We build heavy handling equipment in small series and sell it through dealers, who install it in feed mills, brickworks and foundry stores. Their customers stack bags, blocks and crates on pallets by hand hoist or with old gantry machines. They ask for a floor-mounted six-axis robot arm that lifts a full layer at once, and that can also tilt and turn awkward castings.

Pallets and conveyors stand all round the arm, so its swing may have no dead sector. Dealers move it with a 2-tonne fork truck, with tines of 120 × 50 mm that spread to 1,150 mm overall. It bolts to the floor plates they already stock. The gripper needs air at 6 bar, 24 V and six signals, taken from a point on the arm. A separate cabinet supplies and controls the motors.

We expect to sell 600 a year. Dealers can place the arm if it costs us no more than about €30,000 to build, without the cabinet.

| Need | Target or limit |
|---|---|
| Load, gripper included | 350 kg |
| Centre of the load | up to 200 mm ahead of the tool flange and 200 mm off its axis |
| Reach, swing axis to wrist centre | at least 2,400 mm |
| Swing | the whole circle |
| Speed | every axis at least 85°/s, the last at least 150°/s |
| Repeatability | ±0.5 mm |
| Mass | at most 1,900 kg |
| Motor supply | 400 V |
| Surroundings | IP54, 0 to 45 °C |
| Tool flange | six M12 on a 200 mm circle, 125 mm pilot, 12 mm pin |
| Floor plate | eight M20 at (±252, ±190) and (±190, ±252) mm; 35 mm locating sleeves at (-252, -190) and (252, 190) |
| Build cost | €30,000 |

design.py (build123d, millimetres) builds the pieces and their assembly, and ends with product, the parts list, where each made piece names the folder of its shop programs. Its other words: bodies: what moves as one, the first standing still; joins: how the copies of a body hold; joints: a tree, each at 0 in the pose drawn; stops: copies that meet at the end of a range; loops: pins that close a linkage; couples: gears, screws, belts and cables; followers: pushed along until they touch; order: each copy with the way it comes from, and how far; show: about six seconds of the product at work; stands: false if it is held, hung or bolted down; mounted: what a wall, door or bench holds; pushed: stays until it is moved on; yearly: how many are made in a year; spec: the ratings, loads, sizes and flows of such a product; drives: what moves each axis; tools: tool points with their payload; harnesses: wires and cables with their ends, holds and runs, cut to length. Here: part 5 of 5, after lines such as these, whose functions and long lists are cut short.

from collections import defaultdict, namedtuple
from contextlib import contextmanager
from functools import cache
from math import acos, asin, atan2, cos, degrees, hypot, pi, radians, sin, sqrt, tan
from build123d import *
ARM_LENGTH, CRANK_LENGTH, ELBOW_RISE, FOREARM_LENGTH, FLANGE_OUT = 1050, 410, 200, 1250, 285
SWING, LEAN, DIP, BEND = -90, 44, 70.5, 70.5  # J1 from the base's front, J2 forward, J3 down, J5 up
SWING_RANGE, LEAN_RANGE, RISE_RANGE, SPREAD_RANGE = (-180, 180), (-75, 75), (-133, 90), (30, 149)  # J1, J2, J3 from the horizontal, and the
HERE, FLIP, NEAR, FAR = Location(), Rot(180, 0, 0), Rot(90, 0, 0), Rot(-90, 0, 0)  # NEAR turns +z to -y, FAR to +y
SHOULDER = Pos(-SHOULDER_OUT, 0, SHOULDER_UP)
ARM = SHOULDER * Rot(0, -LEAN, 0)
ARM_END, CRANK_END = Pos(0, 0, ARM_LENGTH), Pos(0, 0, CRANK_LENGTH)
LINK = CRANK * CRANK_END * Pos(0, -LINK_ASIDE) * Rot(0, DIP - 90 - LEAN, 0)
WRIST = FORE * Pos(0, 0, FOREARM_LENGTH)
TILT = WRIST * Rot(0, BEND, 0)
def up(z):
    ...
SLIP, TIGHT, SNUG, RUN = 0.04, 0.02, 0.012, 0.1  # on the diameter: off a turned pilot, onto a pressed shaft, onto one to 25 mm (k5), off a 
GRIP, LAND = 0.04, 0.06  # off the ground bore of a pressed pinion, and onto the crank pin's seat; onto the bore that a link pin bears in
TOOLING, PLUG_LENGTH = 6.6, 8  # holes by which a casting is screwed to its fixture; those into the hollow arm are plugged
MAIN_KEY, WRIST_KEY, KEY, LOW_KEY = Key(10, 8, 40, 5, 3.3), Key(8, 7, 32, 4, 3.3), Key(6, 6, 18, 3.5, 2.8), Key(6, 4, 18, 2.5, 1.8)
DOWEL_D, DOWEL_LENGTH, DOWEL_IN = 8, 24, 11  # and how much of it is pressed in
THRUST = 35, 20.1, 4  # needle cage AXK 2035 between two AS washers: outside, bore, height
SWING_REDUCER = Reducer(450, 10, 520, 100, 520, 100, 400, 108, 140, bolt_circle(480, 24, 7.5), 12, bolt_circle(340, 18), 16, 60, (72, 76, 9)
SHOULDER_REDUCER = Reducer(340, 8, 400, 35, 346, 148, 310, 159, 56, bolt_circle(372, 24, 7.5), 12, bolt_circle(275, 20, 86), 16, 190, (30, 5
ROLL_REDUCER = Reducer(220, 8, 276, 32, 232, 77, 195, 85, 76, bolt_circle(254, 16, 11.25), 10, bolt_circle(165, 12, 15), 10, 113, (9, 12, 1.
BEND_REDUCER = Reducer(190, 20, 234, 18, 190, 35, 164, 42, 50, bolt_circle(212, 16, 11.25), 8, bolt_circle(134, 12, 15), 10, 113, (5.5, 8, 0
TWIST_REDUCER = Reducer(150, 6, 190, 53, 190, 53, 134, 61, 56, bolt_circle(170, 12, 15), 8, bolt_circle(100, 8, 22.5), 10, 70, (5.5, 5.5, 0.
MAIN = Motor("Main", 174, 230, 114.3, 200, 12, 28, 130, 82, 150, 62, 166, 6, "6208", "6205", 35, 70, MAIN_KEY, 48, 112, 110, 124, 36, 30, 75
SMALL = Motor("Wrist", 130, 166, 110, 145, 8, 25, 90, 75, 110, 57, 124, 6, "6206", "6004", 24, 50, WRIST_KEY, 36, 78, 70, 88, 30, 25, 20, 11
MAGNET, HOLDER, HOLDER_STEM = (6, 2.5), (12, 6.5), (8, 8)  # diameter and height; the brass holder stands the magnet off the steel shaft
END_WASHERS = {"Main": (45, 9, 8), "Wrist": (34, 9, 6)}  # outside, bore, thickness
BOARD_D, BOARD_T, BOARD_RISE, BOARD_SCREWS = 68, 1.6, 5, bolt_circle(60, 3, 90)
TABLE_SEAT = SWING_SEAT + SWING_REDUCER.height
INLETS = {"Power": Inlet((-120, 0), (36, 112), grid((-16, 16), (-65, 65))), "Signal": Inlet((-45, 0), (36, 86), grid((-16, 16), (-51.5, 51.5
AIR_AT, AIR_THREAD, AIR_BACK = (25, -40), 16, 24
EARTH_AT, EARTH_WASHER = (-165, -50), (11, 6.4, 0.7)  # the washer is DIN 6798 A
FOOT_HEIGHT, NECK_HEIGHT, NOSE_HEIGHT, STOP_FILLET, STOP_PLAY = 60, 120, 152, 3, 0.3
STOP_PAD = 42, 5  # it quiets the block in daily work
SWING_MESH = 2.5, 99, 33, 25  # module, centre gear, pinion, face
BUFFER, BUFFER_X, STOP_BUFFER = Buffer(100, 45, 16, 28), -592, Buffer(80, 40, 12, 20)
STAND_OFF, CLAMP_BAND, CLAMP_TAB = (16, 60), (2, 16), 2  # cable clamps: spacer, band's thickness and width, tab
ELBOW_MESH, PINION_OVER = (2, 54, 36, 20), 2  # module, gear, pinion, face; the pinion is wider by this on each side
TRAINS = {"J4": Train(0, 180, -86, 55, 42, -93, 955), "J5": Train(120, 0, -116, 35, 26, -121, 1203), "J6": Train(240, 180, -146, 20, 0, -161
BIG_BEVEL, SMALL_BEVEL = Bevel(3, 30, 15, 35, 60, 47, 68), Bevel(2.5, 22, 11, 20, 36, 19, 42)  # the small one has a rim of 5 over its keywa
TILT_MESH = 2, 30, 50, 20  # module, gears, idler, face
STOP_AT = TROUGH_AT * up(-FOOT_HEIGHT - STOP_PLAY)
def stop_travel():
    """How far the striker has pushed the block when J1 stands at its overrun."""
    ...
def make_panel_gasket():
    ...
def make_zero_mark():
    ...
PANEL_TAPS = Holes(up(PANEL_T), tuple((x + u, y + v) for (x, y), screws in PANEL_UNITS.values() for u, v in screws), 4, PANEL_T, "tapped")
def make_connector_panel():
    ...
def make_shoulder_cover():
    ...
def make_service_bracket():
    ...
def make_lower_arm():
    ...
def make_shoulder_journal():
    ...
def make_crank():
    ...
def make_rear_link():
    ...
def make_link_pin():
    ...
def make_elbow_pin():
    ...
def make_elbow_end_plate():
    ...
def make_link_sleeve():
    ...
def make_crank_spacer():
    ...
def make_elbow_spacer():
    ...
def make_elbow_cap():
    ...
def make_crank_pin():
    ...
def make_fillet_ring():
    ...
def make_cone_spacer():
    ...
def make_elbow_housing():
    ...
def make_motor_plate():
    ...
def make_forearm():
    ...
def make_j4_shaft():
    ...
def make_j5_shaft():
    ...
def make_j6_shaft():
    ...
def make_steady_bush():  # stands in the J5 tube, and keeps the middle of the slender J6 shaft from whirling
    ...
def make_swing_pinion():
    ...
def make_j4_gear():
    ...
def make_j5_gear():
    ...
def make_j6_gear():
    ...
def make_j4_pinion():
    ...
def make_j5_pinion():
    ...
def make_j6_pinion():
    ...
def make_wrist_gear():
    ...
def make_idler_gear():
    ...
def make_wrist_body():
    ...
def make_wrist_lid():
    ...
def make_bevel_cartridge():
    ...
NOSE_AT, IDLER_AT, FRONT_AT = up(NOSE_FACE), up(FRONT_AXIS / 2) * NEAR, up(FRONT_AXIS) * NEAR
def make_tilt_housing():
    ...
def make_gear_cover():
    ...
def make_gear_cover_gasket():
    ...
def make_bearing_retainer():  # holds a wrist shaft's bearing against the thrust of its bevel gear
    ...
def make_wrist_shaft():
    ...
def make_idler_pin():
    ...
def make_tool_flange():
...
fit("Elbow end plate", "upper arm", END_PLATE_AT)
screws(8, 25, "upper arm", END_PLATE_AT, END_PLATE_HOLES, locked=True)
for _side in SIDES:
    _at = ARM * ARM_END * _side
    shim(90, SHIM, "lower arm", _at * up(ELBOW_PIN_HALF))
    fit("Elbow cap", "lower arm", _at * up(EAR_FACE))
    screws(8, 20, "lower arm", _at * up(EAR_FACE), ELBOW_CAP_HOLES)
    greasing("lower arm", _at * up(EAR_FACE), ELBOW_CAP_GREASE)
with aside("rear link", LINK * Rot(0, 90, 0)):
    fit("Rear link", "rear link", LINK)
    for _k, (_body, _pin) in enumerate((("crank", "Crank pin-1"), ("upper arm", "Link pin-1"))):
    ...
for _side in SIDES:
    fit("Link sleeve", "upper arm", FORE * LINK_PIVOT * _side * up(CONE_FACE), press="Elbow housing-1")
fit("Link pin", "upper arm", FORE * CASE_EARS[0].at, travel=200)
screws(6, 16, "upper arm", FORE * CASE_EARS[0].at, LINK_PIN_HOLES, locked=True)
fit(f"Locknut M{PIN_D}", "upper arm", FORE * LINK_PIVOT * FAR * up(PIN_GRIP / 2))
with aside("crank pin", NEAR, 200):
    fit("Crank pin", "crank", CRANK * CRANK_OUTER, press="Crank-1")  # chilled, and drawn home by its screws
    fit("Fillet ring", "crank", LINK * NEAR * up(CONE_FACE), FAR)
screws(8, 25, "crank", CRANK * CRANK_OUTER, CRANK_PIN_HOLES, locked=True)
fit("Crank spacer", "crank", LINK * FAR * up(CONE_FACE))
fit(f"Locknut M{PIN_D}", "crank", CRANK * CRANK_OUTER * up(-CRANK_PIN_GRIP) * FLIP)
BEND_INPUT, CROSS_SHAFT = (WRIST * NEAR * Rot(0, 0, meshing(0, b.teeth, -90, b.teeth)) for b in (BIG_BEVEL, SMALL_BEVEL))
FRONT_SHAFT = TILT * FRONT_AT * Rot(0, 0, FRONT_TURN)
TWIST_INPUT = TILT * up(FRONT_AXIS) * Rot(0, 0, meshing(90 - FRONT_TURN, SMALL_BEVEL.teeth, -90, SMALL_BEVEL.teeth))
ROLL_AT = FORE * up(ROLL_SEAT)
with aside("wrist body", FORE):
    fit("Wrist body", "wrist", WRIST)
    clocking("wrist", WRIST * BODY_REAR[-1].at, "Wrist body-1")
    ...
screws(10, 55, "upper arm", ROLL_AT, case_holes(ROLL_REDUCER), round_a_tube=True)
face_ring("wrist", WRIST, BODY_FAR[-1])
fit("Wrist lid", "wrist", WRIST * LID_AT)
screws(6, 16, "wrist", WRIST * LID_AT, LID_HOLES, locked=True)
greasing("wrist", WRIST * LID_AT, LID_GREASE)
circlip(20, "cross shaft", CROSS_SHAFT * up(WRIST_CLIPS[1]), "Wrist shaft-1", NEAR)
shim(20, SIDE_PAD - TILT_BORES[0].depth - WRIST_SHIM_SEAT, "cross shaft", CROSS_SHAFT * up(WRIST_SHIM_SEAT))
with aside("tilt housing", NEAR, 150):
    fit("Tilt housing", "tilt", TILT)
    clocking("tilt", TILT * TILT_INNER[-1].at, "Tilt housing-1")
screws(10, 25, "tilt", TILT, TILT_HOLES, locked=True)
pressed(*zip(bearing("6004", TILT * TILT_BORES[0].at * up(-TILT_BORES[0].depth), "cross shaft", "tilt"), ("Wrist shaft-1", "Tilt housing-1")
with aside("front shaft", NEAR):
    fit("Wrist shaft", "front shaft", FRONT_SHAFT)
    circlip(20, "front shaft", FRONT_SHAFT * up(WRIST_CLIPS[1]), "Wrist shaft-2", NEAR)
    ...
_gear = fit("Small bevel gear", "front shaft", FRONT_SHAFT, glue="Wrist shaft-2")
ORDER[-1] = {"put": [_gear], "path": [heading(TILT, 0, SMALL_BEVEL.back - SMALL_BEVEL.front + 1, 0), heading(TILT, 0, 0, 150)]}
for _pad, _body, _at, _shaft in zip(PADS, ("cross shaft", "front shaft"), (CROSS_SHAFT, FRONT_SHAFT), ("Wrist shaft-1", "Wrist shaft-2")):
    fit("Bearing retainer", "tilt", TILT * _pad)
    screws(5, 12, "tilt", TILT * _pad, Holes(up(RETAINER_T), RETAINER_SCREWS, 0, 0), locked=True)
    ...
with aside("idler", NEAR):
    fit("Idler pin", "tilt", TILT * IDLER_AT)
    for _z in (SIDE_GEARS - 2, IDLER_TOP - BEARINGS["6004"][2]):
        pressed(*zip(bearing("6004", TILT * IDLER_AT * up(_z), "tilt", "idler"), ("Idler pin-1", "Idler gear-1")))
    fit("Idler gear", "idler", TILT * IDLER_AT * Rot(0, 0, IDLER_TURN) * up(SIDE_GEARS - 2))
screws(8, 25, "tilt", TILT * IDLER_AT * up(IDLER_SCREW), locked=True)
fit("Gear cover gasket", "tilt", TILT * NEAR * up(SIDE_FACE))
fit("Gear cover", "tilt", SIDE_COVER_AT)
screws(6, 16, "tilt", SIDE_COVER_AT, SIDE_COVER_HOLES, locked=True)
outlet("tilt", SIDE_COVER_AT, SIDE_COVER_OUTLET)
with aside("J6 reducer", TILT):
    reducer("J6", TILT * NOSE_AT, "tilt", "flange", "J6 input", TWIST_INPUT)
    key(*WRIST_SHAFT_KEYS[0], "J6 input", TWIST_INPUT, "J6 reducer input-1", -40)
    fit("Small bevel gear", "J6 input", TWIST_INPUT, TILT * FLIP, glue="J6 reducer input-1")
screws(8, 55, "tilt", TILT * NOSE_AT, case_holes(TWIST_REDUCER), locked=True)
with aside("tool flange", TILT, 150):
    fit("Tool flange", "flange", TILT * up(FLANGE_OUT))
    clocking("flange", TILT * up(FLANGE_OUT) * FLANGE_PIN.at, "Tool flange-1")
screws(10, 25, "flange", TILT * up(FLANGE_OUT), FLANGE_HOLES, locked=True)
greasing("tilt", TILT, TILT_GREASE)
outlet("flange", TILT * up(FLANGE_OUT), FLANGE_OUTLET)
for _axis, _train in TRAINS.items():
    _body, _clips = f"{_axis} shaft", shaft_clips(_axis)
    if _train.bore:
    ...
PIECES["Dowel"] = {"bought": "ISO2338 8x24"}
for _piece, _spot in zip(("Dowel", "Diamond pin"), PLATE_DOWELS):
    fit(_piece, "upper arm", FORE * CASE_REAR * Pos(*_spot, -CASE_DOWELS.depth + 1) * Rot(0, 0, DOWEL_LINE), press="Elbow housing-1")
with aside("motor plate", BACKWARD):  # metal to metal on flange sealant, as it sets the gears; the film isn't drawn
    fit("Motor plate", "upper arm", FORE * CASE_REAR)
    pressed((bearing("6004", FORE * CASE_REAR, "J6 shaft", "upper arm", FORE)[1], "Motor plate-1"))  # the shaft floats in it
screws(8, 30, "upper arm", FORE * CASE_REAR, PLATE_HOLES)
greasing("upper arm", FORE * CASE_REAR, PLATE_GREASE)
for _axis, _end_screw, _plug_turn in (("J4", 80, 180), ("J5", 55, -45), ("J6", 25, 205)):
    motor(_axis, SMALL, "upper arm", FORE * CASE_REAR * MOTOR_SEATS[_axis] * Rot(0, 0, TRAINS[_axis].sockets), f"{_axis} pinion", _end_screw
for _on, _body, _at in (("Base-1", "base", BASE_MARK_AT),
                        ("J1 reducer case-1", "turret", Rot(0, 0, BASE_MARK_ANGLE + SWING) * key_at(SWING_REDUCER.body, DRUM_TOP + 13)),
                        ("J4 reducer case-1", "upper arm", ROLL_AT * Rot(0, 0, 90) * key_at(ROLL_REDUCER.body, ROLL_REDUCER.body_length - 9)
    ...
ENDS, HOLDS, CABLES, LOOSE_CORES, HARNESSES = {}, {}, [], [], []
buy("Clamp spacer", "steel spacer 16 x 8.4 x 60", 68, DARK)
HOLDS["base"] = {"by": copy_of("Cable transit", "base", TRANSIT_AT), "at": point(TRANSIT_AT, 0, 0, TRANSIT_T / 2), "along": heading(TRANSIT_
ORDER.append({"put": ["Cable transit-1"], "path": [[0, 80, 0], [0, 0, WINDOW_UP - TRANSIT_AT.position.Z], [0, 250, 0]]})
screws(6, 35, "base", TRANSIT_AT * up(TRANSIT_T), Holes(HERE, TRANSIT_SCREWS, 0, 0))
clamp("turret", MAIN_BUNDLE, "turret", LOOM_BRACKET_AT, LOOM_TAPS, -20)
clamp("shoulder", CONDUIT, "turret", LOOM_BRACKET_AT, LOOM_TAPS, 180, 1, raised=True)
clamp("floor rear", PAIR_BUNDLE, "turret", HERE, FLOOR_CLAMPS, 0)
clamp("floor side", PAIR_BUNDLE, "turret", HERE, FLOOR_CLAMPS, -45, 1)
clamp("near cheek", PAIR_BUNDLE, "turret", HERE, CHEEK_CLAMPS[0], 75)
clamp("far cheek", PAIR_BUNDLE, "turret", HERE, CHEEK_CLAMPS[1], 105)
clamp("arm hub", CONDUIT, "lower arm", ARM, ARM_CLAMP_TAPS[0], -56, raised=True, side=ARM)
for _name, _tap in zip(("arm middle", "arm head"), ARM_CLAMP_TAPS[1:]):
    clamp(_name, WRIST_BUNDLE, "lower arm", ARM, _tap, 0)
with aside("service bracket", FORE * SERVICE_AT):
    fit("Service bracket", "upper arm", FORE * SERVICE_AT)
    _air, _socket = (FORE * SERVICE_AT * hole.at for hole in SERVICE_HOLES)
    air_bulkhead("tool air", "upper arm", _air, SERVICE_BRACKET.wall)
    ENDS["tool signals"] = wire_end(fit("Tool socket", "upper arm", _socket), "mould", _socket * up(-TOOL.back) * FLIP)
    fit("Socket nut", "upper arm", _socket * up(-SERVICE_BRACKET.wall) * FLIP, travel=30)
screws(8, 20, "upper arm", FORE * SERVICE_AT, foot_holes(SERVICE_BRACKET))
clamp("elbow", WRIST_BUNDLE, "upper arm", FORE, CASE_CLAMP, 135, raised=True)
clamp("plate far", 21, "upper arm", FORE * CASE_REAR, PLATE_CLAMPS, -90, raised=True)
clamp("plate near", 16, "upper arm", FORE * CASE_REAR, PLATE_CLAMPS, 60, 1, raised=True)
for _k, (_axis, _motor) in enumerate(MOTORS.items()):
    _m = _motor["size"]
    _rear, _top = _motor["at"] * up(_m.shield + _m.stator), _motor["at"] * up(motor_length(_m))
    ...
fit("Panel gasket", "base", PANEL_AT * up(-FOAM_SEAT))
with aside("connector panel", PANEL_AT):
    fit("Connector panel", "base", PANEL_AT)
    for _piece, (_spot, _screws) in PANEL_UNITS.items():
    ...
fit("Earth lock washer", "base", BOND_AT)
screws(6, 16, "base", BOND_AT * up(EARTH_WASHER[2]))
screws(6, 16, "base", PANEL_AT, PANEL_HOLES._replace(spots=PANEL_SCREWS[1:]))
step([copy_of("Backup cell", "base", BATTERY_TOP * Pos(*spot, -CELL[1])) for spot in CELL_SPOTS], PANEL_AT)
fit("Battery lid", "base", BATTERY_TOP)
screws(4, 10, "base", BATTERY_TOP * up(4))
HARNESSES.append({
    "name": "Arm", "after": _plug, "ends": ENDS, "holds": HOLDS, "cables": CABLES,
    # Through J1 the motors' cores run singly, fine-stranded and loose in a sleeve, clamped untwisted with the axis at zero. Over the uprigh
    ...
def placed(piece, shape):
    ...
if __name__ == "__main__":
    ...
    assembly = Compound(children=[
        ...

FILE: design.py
        *placed("Swing pinion", make_swing_pinion()),  # Swing pinion
        *placed("Lower arm", make_lower_arm()),  # Lower arm
        *placed("Shoulder journal", make_shoulder_journal()),  # Shoulder journal
        *placed("Crank", make_crank()),  # Crank
        *placed("Shoulder cover", make_shoulder_cover()),  # Shoulder cover
        *placed("Elbow housing", make_elbow_housing()),  # Elbow housing
        *placed("Forearm", make_forearm()),  # Forearm
        *placed("Elbow spacer", make_elbow_spacer()),  # Elbow spacer
        *placed("Elbow pin", make_elbow_pin()),  # Elbow pin
        *placed("Elbow end plate", make_elbow_end_plate()),  # Elbow end plate
        *placed("Elbow cap", make_elbow_cap()),  # Elbow cap
        *placed("Rear link", make_rear_link()),  # Rear link
        *placed("Cone spacer", make_cone_spacer()),  # Cone spacer
        *placed("Link sleeve", make_link_sleeve()),  # Link sleeve
        *placed("Link pin", make_link_pin()),  # Link pin
        *placed("Crank pin", make_crank_pin()),  # Crank pin
        *placed("Fillet ring", make_fillet_ring()),  # Fillet ring
        *placed("Crank spacer", make_crank_spacer()),  # Crank spacer
        *placed("Wrist body", make_wrist_body()),  # Wrist body
        *placed("J5 shaft", make_j5_shaft()),  # J5 shaft
        *placed("J6 shaft", make_j6_shaft()),  # J6 shaft
        *placed("Steady bush", make_steady_bush()),  # Steady bush
        *placed("Bevel cartridge", make_bevel_cartridge()),  # Bevel cartridge
        *placed("J4 shaft", make_j4_shaft()),  # J4 shaft
        *placed("Wrist shaft", make_wrist_shaft()),  # Wrist shaft
        *placed("Wrist lid", make_wrist_lid()),  # Wrist lid
        *placed("Tilt housing", make_tilt_housing()),  # Tilt housing
        *placed("Bearing retainer", make_bearing_retainer()),  # Bearing retainer
        *placed("Wrist gear", make_wrist_gear()),  # Wrist gear
        *placed("Idler pin", make_idler_pin()),  # Idler pin
        *placed("Idler gear", make_idler_gear()),  # Idler gear
        *placed("Gear cover gasket", make_gear_cover_gasket()),  # Gear cover gasket
        *placed("Gear cover", make_gear_cover()),  # Gear cover
        *placed("Tool flange", make_tool_flange()),  # Tool flange
        *placed("J4 gear", make_j4_gear()),  # J4 gear
        *placed("J5 gear", make_j5_gear()),  # J5 gear
        *placed("J6 gear", make_j6_gear()),  # J6 gear
        *placed("Motor plate", make_motor_plate()),  # Motor plate
        *placed("Wrist motor shield", make_wrist_motor_shield()),  # Wrist motor shield
        *placed("Wrist motor shaft", make_wrist_motor_shaft()),  # Wrist motor shaft
        *placed("Wrist motor housing", make_wrist_motor_housing()),  # Wrist motor housing
        *placed("Wrist cap gasket", make_wrist_cap_gasket()),  # Wrist cap gasket
        *placed("Wrist encoder cap", make_wrist_encoder_cap()),  # Wrist encoder cap
        *placed("J4 pinion", make_j4_pinion()),  # J4 pinion
        *placed("J5 pinion", make_j5_pinion()),  # J5 pinion
        *placed("J6 pinion", make_j6_pinion()),  # J6 pinion
        *placed("Zero mark", make_zero_mark()),  # Zero mark
        *placed("Service bracket", make_service_bracket()),  # Service bracket
        *placed("Panel gasket", make_panel_gasket()),  # Panel gasket
        *placed("Connector panel", make_connector_panel()),  # Connector panel
        *placed("Air bulkhead", make_air_bulkhead()),  # Air bulkhead
        *placed("Arm buffer", make_buffer(BUFFER)),  # Arm buffer
        *placed("Backup cell", make_ring(CELL[0], 0, CELL[1])),  # Backup cell
        *placed("Battery case", make_battery_case()),  # Battery case
        *placed("Battery lid", make_battery_lid()),  # Battery lid
        *placed("Bearing 6004 inner ring", make_bearing_ring("6004", inner=True)),  # Bearing 6004 inner ring
        *placed("Bearing 6004 outer ring", make_bearing_ring("6004", inner=False)),  # Bearing 6004 outer ring
        *placed("Bearing 6007 inner ring", make_bearing_ring("6007", inner=True)),  # Bearing 6007 inner ring
        *placed("Bearing 6007 outer ring", make_bearing_ring("6007", inner=False)),  # Bearing 6007 outer ring
        *placed("Bearing 6011 inner ring", make_bearing_ring("6011", inner=True)),  # Bearing 6011 inner ring
        *placed("Bearing 6011 outer ring", make_bearing_ring("6011", inner=False)),  # Bearing 6011 outer ring
        *placed("Bearing 6016 inner ring", make_bearing_ring("6016", inner=True)),  # Bearing 6016 inner ring
        *placed("Bearing 6016 outer ring", make_bearing_ring("6016", inner=False)),  # Bearing 6016 outer ring
        *placed("Bearing 6205 inner ring", make_bearing_ring("6205", inner=True)),  # Bearing 6205 inner ring
        *placed("Bearing 6205 outer ring", make_bearing_ring("6205", inner=False)),  # Bearing 6205 outer ring
        *placed("Bearing 6206 inner ring", make_bearing_ring("6206", inner=True)),  # Bearing 6206 inner ring
        *placed("Bearing 6206 outer ring", make_bearing_ring("6206", inner=False)),  # Bearing 6206 outer ring
        *placed("Bearing 6208 inner ring", make_bearing_ring("6208", inner=True)),  # Bearing 6208 inner ring
        *placed("Bearing 6208 outer ring", make_bearing_ring("6208", inner=False)),  # Bearing 6208 outer ring
        *placed("Bearing 6304 NR inner ring", make_bearing_ring("6304 NR", inner=True)),  # Bearing 6304 NR inner ring
        *placed("Bearing 6304 NR outer ring", make_bearing_ring("6304 NR", inner=False)),  # Bearing 6304 NR outer ring
        *placed("Bearing 6304 inner ring", make_bearing_ring("6304", inner=True)),  # Bearing 6304 inner ring
        *placed("Bearing 6304 outer ring", make_bearing_ring("6304", inner=False)),  # Bearing 6304 outer ring
        *placed("Bearing 32010 inner ring", make_bearing_ring("32010", inner=True)),  # Bearing 32010 inner ring
        *placed("Bearing 32010 outer ring", make_bearing_ring("32010", inner=False)),  # Bearing 32010 outer ring
        *placed("Bearing 32013 inner ring", make_bearing_ring("32013", inner=True)),  # Bearing 32013 inner ring
        *placed("Bearing 32013 outer ring", make_bearing_ring("32013", inner=False)),  # Bearing 32013 outer ring
        *placed("Board spacer", make_ring(6, 3.2, BOARD_RISE)),  # Board spacer
        *placed("Bulkhead nut", make_panel_nut(AIR_THREAD)),  # Bulkhead nut
        *placed("Cable clamp 16", make_cable_clamp(16)),  # Cable clamp 16
        *placed("Cable clamp 19", make_cable_clamp(19)),  # Cable clamp 19
        *placed("Cable clamp 21", make_cable_clamp(21)),  # Cable clamp 21
        *placed("Cable clamp 27", make_cable_clamp(27)),  # Cable clamp 27
        *placed("Cable clamp 42", make_cable_clamp(42)),  # Cable clamp 42
        *placed("Cable transit", make_cable_transit()),  # Cable transit
        *placed("Circlip 20", make_circlip(20)),  # Circlip 20
        *placed("Circlip 35", make_circlip(35)),  # Circlip 35
        *placed("Circlip 55", make_circlip(55)),  # Circlip 55
        *placed("Clamp spacer", make_ring(STAND_OFF[0], 8.4, STAND_OFF[1])),  # Clamp spacer
        *placed("Diamond pin", make_diamond_pin()),  # Diamond pin
        *placed("Dowel", make_ring(DOWEL_D, 0, DOWEL_LENGTH)),  # Dowel
        *placed("Earth lock washer", make_ring(*EARTH_WASHER)),  # Earth lock washer
        *placed("Encoder magnet", make_ring(MAGNET[0], 0, MAGNET[1])),  # Encoder magnet
        *placed("Fuse holder", make_fuse_holder()),  # Fuse holder
        *placed("Grease nipple", make_grease_nipple()),  # Grease nipple
        *placed("Hole plug", make_ring(TOOLING + GRIP, 0, PLUG_LENGTH)),  # Hole plug
        *placed("J1 reducer carrier", make_reducer_carrier(SWING_REDUCER)),  # J1 reducer carrier
        *placed("J1 reducer case", make_reducer_case(SWING_REDUCER)),  # J1 reducer case
        *placed("J1 reducer input", make_swing_input()),  # J1 reducer input
        *placed("J4 reducer carrier", make_reducer_carrier(ROLL_REDUCER)),  # J4 reducer carrier
        *placed("J4 reducer case", make_reducer_case(ROLL_REDUCER)),  # J4 reducer case
        *placed("J4 reducer input", make_roll_input()),  # J4 reducer input
        *placed("J5 reducer carrier", make_reducer_carrier(BEND_REDUCER)),  # J5 reducer carrier
        *placed("J5 reducer case", make_reducer_case(BEND_REDUCER)),  # J5 reducer case
        *placed("J5 reducer input", make_bend_input()),  # J5 reducer input
        *placed("J6 reducer carrier", make_reducer_carrier(TWIST_REDUCER)),  # J6 reducer carrier
        *placed("J6 reducer case", make_reducer_case(TWIST_REDUCER)),  # J6 reducer case
        *placed("J6 reducer input", make_twist_input()),  # J6 reducer input
        *placed("Key 6x4x18", make_key(LOW_KEY)),  # Key 6x4x18
        *placed("Key 6x6x18", make_key(KEY)),  # Key 6x6x18
        *placed("Key 8x7x32", make_key(WRIST_KEY)),  # Key 8x7x32
        *placed("Key 10x8x40", make_key(MAIN_KEY)),  # Key 10x8x40
        *placed("Large bevel gear", make_bevel_gear(BIG_BEVEL)),  # Large bevel gear
        *placed("Lip seal 30", make_lip_seal(30)),  # Lip seal 30
        *placed("Lip seal 35", make_lip_seal(35)),  # Lip seal 35
        *placed("Lip seal 40", make_lip_seal(40)),  # Lip seal 40
        *placed("Lip seal 55", make_lip_seal(55, SLIP)),  # Lip seal 55
        *placed("Lip seal 70", make_lip_seal(70)),  # Lip seal 70
        *placed("Lip seal 80", make_lip_seal(80)),  # Lip seal 80
        *placed("Lip seal 100", make_lip_seal(100)),  # Lip seal 100
        *placed("Locknut M50", make_locknut()),  # Locknut M50
        *placed("Main brake body", make_brake_body(MAIN)),  # Main brake body
        *placed("Main brake disc", make_brake_disc(MAIN)),  # Main brake disc
        *placed("Main end washer", make_ring(*END_WASHERS["Main"])),  # Main end washer
        *placed("Main rotor", make_ring(MAIN.rotor, MAIN.collar, MAIN.rotor_length)),  # Main rotor
        *placed("Main stator", make_stator(MAIN)),  # Main stator
        *placed("Main wave spring", make_wave_spring(MAIN)),  # Main wave spring
        *placed("Needle bearing HK2016", make_needle_bearing("HK2016")),  # Needle bearing HK2016
        *placed("Needle bearing HK3520", make_needle_bearing("HK3520")),  # Needle bearing HK3520
        *placed("Needle seal 20", make_needle_seal("HK2016")),  # Needle seal 20
        *placed("Needle seal 35", make_needle_seal("HK3520")),  # Needle seal 35
        *placed("O-ring 74", make_o_ring(74)),  # O-ring 74
        *placed("O-ring 116", make_o_ring(116)),  # O-ring 116
        *placed("O-ring 120", make_o_ring(120)),  # O-ring 120
        *placed("O-ring 145", make_o_ring(145)),  # O-ring 145
        *placed("O-ring 146", make_o_ring(146)),  # O-ring 146
        *placed("O-ring 151", make_o_ring(151)),  # O-ring 151
        *placed("O-ring 182", make_o_ring(182)),  # O-ring 182
        *placed("O-ring 185", make_o_ring(185)),  # O-ring 185
        *placed("O-ring 215", make_o_ring(215)),  # O-ring 215
        *placed("O-ring 243", make_o_ring(243)),  # O-ring 243
        *placed("O-ring 335", make_o_ring(335)),  # O-ring 335
        *placed("O-ring 387", make_o_ring(387)),  # O-ring 387
        *placed("O-ring 445", make_o_ring(445)),  # O-ring 445
        *placed("O-ring 456", make_o_ring(456)),  # O-ring 456
        *placed("Power inlet", make_inlet(INLETS["Power"])),  # Power inlet
        *placed("Power plug", make_plug(POWER)),  # Power plug
        *placed("Power socket", make_socket(POWER)),  # Power socket

        *placed("Screw M3x12 with thread lock", make_screw(3, 12)),  # Screw M3x12 with thread lock
        *placed("Screw M4x10", make_screw(4, 10)),  # Screw M4x10
        *placed("Screw M4x10 with nylon patch", make_screw(4, 10)),  # Screw M4x10 with nylon patch
        *placed("Screw M5x12 with thread lock", make_screw(5, 12)),  # Screw M5x12 with thread lock
        *placed("Screw M5x35 with thread lock", make_screw(5, 35)),  # Screw M5x35 with thread lock
        *placed("Screw M6x8", make_screw(6, 8)),  # Screw M6x8
        *placed("Screw M6x8 with thread lock", make_screw(6, 8)),  # Screw M6x8 with thread lock
        *placed("Screw M6x16", make_screw(6, 16)),  # Screw M6x16
        *placed("Screw M6x16 with thread lock", make_screw(6, 16)),  # Screw M6x16 with thread lock
        *placed("Screw M6x35", make_screw(6, 35)),  # Screw M6x35
        *placed("Screw M6x160", make_screw(6, 160)),  # Screw M6x160
        *placed("Screw M6x200", make_screw(6, 200)),  # Screw M6x200
        *placed("Screw M8x10 with thread lock", make_screw(8, 10)),  # Screw M8x10 with thread lock
        *placed("Screw M8x16", make_screw(8, 16)),  # Screw M8x16
        *placed("Screw M8x20", make_screw(8, 20)),  # Screw M8x20
        *placed("Screw M8x25 with thread lock", make_screw(8, 25)),  # Screw M8x25 with thread lock
        *placed("Screw M8x30", make_screw(8, 30)),  # Screw M8x30
        *placed("Screw M8x30 with thread lock", make_screw(8, 30)),  # Screw M8x30 with thread lock
        *placed("Screw M8x35 with thread lock", make_screw(8, 35)),  # Screw M8x35 with thread lock
        *placed("Screw M8x40 with thread lock", make_screw(8, 40)),  # Screw M8x40 with thread lock
        *placed("Screw M8x55 with thread lock", make_screw(8, 55)),  # Screw M8x55 with thread lock
        *placed("Screw M8x75", make_screw(8, 75)),  # Screw M8x75
        *placed("Screw M8x80 with thread lock", make_screw(8, 80)),  # Screw M8x80 with thread lock
        *placed("Screw M10x25 with thread lock", make_screw(10, 25)),  # Screw M10x25 with thread lock
        *placed("Screw M10x55", make_screw(10, 55)),  # Screw M10x55
        *placed("Screw M10x100", make_screw(10, 100)),  # Screw M10x100
        *placed("Screw M12x16 with thread lock", make_screw(12, 16)),  # Screw M12x16 with thread lock
        *placed("Screw M12x25", make_screw(12, 25)),  # Screw M12x25
        *placed("Screw M12x35", make_screw(12, 35)),  # Screw M12x35
        *placed("Screw M12x40", make_screw(12, 40)),  # Screw M12x40
        *placed("Screw M12x45 with thread lock", make_screw(12, 45)),  # Screw M12x45 with thread lock
        *placed("Screw M12x55", make_screw(12, 55)),  # Screw M12x55
        *placed("Screw M12x160", make_screw(12, 160)),  # Screw M12x160
        *placed("Screw M16x45", make_screw(16, 45)),  # Screw M16x45
        *placed("Screw M16x130 with thread lock", make_screw(16, 130)),  # Screw M16x130 with thread lock
        *placed("Shim 20x1", make_shim(20, 1)),  # Shim 20x1
        *placed("Shim 20x4", make_shim(20, 4)),  # Shim 20x4
        *placed("Shim 20x6", make_shim(20, 6)),  # Shim 20x6
        *placed("Shim 35x2", make_shim(35, 2)),  # Shim 35x2
        *placed("Shim 90x1", make_shim(90, 1)),  # Shim 90x1
        *placed("Shoulder reducer carrier", make_reducer_carrier(SHOULDER_REDUCER)),  # Shoulder reducer carrier
        *placed("Shoulder reducer case", make_reducer_case(SHOULDER_REDUCER)),  # Shoulder reducer case
        *placed("Shoulder reducer input", make_shoulder_input()),  # Shoulder reducer input
        *placed("Signal inlet", make_inlet(INLETS["Signal"])),  # Signal inlet
        *placed("Signal plug", make_plug(SIGNAL)),  # Signal plug
        *placed("Signal socket", make_socket(SIGNAL)),  # Signal socket
        *placed("Small bevel gear", make_bevel_gear(SMALL_BEVEL)),  # Small bevel gear
        *placed("Socket nut", make_panel_nut(SIGNAL.entry)),  # Socket nut
        *placed("Stop buffer", make_buffer(STOP_BUFFER)),  # Stop buffer
        *placed("Stop pad", make_ring(STOP_PAD[0], 0, STOP_PAD[1])),  # Stop pad
        *placed("Thrust bearing", make_ring(*THRUST)),  # Thrust bearing
        *placed("Tool socket", make_socket(TOOL)),  # Tool socket
        *placed("Wrist brake body", make_brake_body(SMALL)),  # Wrist brake body
        *placed("Wrist brake disc", make_brake_disc(SMALL)),  # Wrist brake disc
        *placed("Wrist end washer", make_ring(*END_WASHERS["Wrist"])),  # Wrist end washer
        *placed("Wrist rotor", make_ring(SMALL.rotor, SMALL.collar, SMALL.rotor_length)),  # Wrist rotor
        *placed("Wrist stator", make_stator(SMALL)),  # Wrist stator
        *placed("Wrist wave spring", make_wave_spring(SMALL)),  # Wrist wave spring
    ])


def hinge(name, on, moves, at, limits=None, drawn_at=0, **more):
    return {"name": name, "type": "hinge", "on": on, "moves": moves, "at": point(at, 0, 0, 0), "axis": heading(at), **({"range": [v - drawn_at for v in limits]} if limits else {}), **more}


def couple(follows, drive, ratio, follower, driver, **more):
    return {"follows": follows, "drive": drive, "ratio": ratio, "between": [follower, driver], **more}


def drive(axis, rated, peak, speed, **more):
    return {"joint": axis, "by": [MOTORS[axis]["stator"], MOTORS[axis]["rotor"]], "rated": rated, "peak": peak, "speed": speed, "brake": True, **more}


product = {
    "name": "Six-axis heavy handling and palletizing robot arm, 350 kg",
    "yearly": 600,
    "pieces": PIECES,
    "bodies": dict(BODIES),
    "joins": JOINS,
    "joints": [
        hinge("J1", "base", "turret", up(TABLE_SEAT), SWING_RANGE, SWING),  # the limits are the controller's; a buffer stands behind each
        hinge("J2", "turret", "lower arm", SHOULDER * NEAR, LEAN_RANGE, LEAN, after={"J3": DIP}),  # each end is reached only with J3 set to suit
        hinge("J3", "turret", "crank", SHOULDER * FAR, RISE_RANGE, -DIP),  # the controller also keeps the crank within its spread from the lower arm
        {"name": "swing stop", "type": "slide", "on": "base", "moves": "swing stop", "at": point(STOP_AT, 0, 0, FOOT_HEIGHT / 2), "axis": [1, 0, 0], "range": [-stop_travel(), stop_travel()]},
        hinge("elbow pivot", "lower arm", "upper arm", ARM * ARM_END * FAR),
        hinge("crank pivot", "crank", "rear link", LINK * FAR),
        hinge("J4", "upper arm", "wrist", ROLL_AT, (-360, 360)),
        hinge("J5", "wrist", "tilt", WRIST * FAR, (-125, 125), BEND),
        hinge("J6", "tilt", "flange", TILT * NOSE_AT, (-360, 360)),
        hinge("J1 input", "turret", "J1 input", up(TABLE_SEAT)),
        hinge("J4 shaft", "upper arm", "J4 shaft", BACKWARD),
        hinge("J5 shaft", "upper arm", "J5 shaft", BACKWARD),
        hinge("J6 shaft", "upper arm", "J6 shaft", BACKWARD),
        hinge("J5 input", "wrist", "J5 input", BEND_INPUT),
        hinge("cross shaft", "tilt", "cross shaft", CROSS_SHAFT),
        hinge("idler", "tilt", "idler", TILT * IDLER_AT),
        hinge("front shaft", "tilt", "front shaft", FRONT_SHAFT),
        hinge("J6 input", "tilt", "J6 input", TWIST_INPUT),
        *[hinge(f"{axis} rotor", "turret" if m["size"] is MAIN else "upper arm", f"{axis} rotor", m["at"]) for axis, m in MOTORS.items()],
    ],
    "stops": [{"joint": "swing stop", "at": way * stop_travel(), "between": [f"Crush tube-{k}", f"Stop pad-{k}"]} for k, way in enumerate((-1, 1), 1)],
    "followers": [{"joint": "swing stop", "between": ["Swing stop-1", "Swing table-1"], "pushed": True}],
    "loops": [{"between": ["rear link", "upper arm"], "at": point(LINK, 0, 0, ARM_LENGTH), "axis": [0, 1, 0]}],
    "couples": [  # the nested shafts make the wrist a differential: the J5 and J6 shafts also turn with J4, and the J6 shaft with J5; a couple has one driver
        couple("J1 input", "J1", -SWING_REDUCER.ratio, "J1 reducer input-1", "J1 reducer case-1", unit=True),
        couple("J1 rotor", "J1 input", -SWING_MESH[1] / SWING_MESH[2], "Swing pinion-1", "Swing gear-1"),
        couple("J2 rotor", "J2", SHOULDER_REDUCER.ratio, "Shoulder reducer input-1", "Shoulder reducer case-1", unit=True),
        couple("J3 rotor", "J3", SHOULDER_REDUCER.ratio, "Shoulder reducer input-2", "Shoulder reducer case-2", unit=True),
        couple("J4 shaft", "J4", -ROLL_REDUCER.ratio, "J4 reducer input-1", "J4 reducer carrier-1", unit=True),
        couple("J5 input", "J5", -BEND_REDUCER.ratio, "J5 reducer input-1", "J5 reducer carrier-1", unit=True),
        couple("J5 shaft", "J5 input", -1, "Large bevel gear-1", "Large bevel gear-2"),
        couple("J6 input", "J6", TWIST_REDUCER.ratio, "J6 reducer input-1", "J6 reducer carrier-1", unit=True),
        couple("front shaft", "J6 input", -1, "Small bevel gear-3", "Small bevel gear-4"),
        couple("idler", "front shaft", -TILT_MESH[1] / TILT_MESH[2], "Idler gear-1", "Wrist gear-2"),
        couple("cross shaft", "idler", -TILT_MESH[2] / TILT_MESH[1], "Wrist gear-1", "Idler gear-1"),
        couple("J6 shaft", "cross shaft", -1, "Small bevel gear-1", "Small bevel gear-2"),
        *[couple(f"{axis} rotor", f"{axis} shaft", -ELBOW_MESH[1] / ELBOW_MESH[2], f"{axis} pinion-1", f"{axis} gear-1") for axis in TRAINS],
    ],
    "drives": [drive("J1", 6400, 15000, 100), drive("J2", 8000, 19000, 95), drive("J3", 8000, 19000, 95), drive("J4", 1960, 4400, 105),
               drive("J5", 1960, 4400, 105, **{"with": "J4"}), drive("J6", 890, 2200, 170, **{"with": "J5"})],  # the J6 motor turns with J4 as well
    "tools": [{"on": "Tool flange-1", "at": point(TILT, 0, 0, FLANGE_OUT), "payload_kg": 350}],
    "order": ORDER,
    "harnesses": HARNESSES,
    "show": [
        {"move": {"J2": 8, "J3": 35, "J5": -125}, "seconds": 1.4},
        {"move": {"J2": -50, "J3": 75, "J5": -165}, "seconds": 1.1},
        {"move": {"J1": 120, "J6": 180}, "seconds": 1.5},
        {"move": {"J2": -10, "J3": 45, "J5": -135}, "seconds": 0.9},
        {"move": {"J1": 60, "J2": -40, "J3": 65, "J4": 90, "J5": -30, "J6": 0}, "seconds": 1.4},
        {"move": {"J1": 0, "J2": 0, "J3": 0, "J4": 0, "J5": 0}, "seconds": 1.3},
    ],
    "stands": False,
    "mounted": ["Base-1"],
    "spec": {"grams": 1720000, "volts": 400, "ip": 54, "celsius": [0, 45], "mates": [["Tool flange-1", "PCD 200"]]},
}
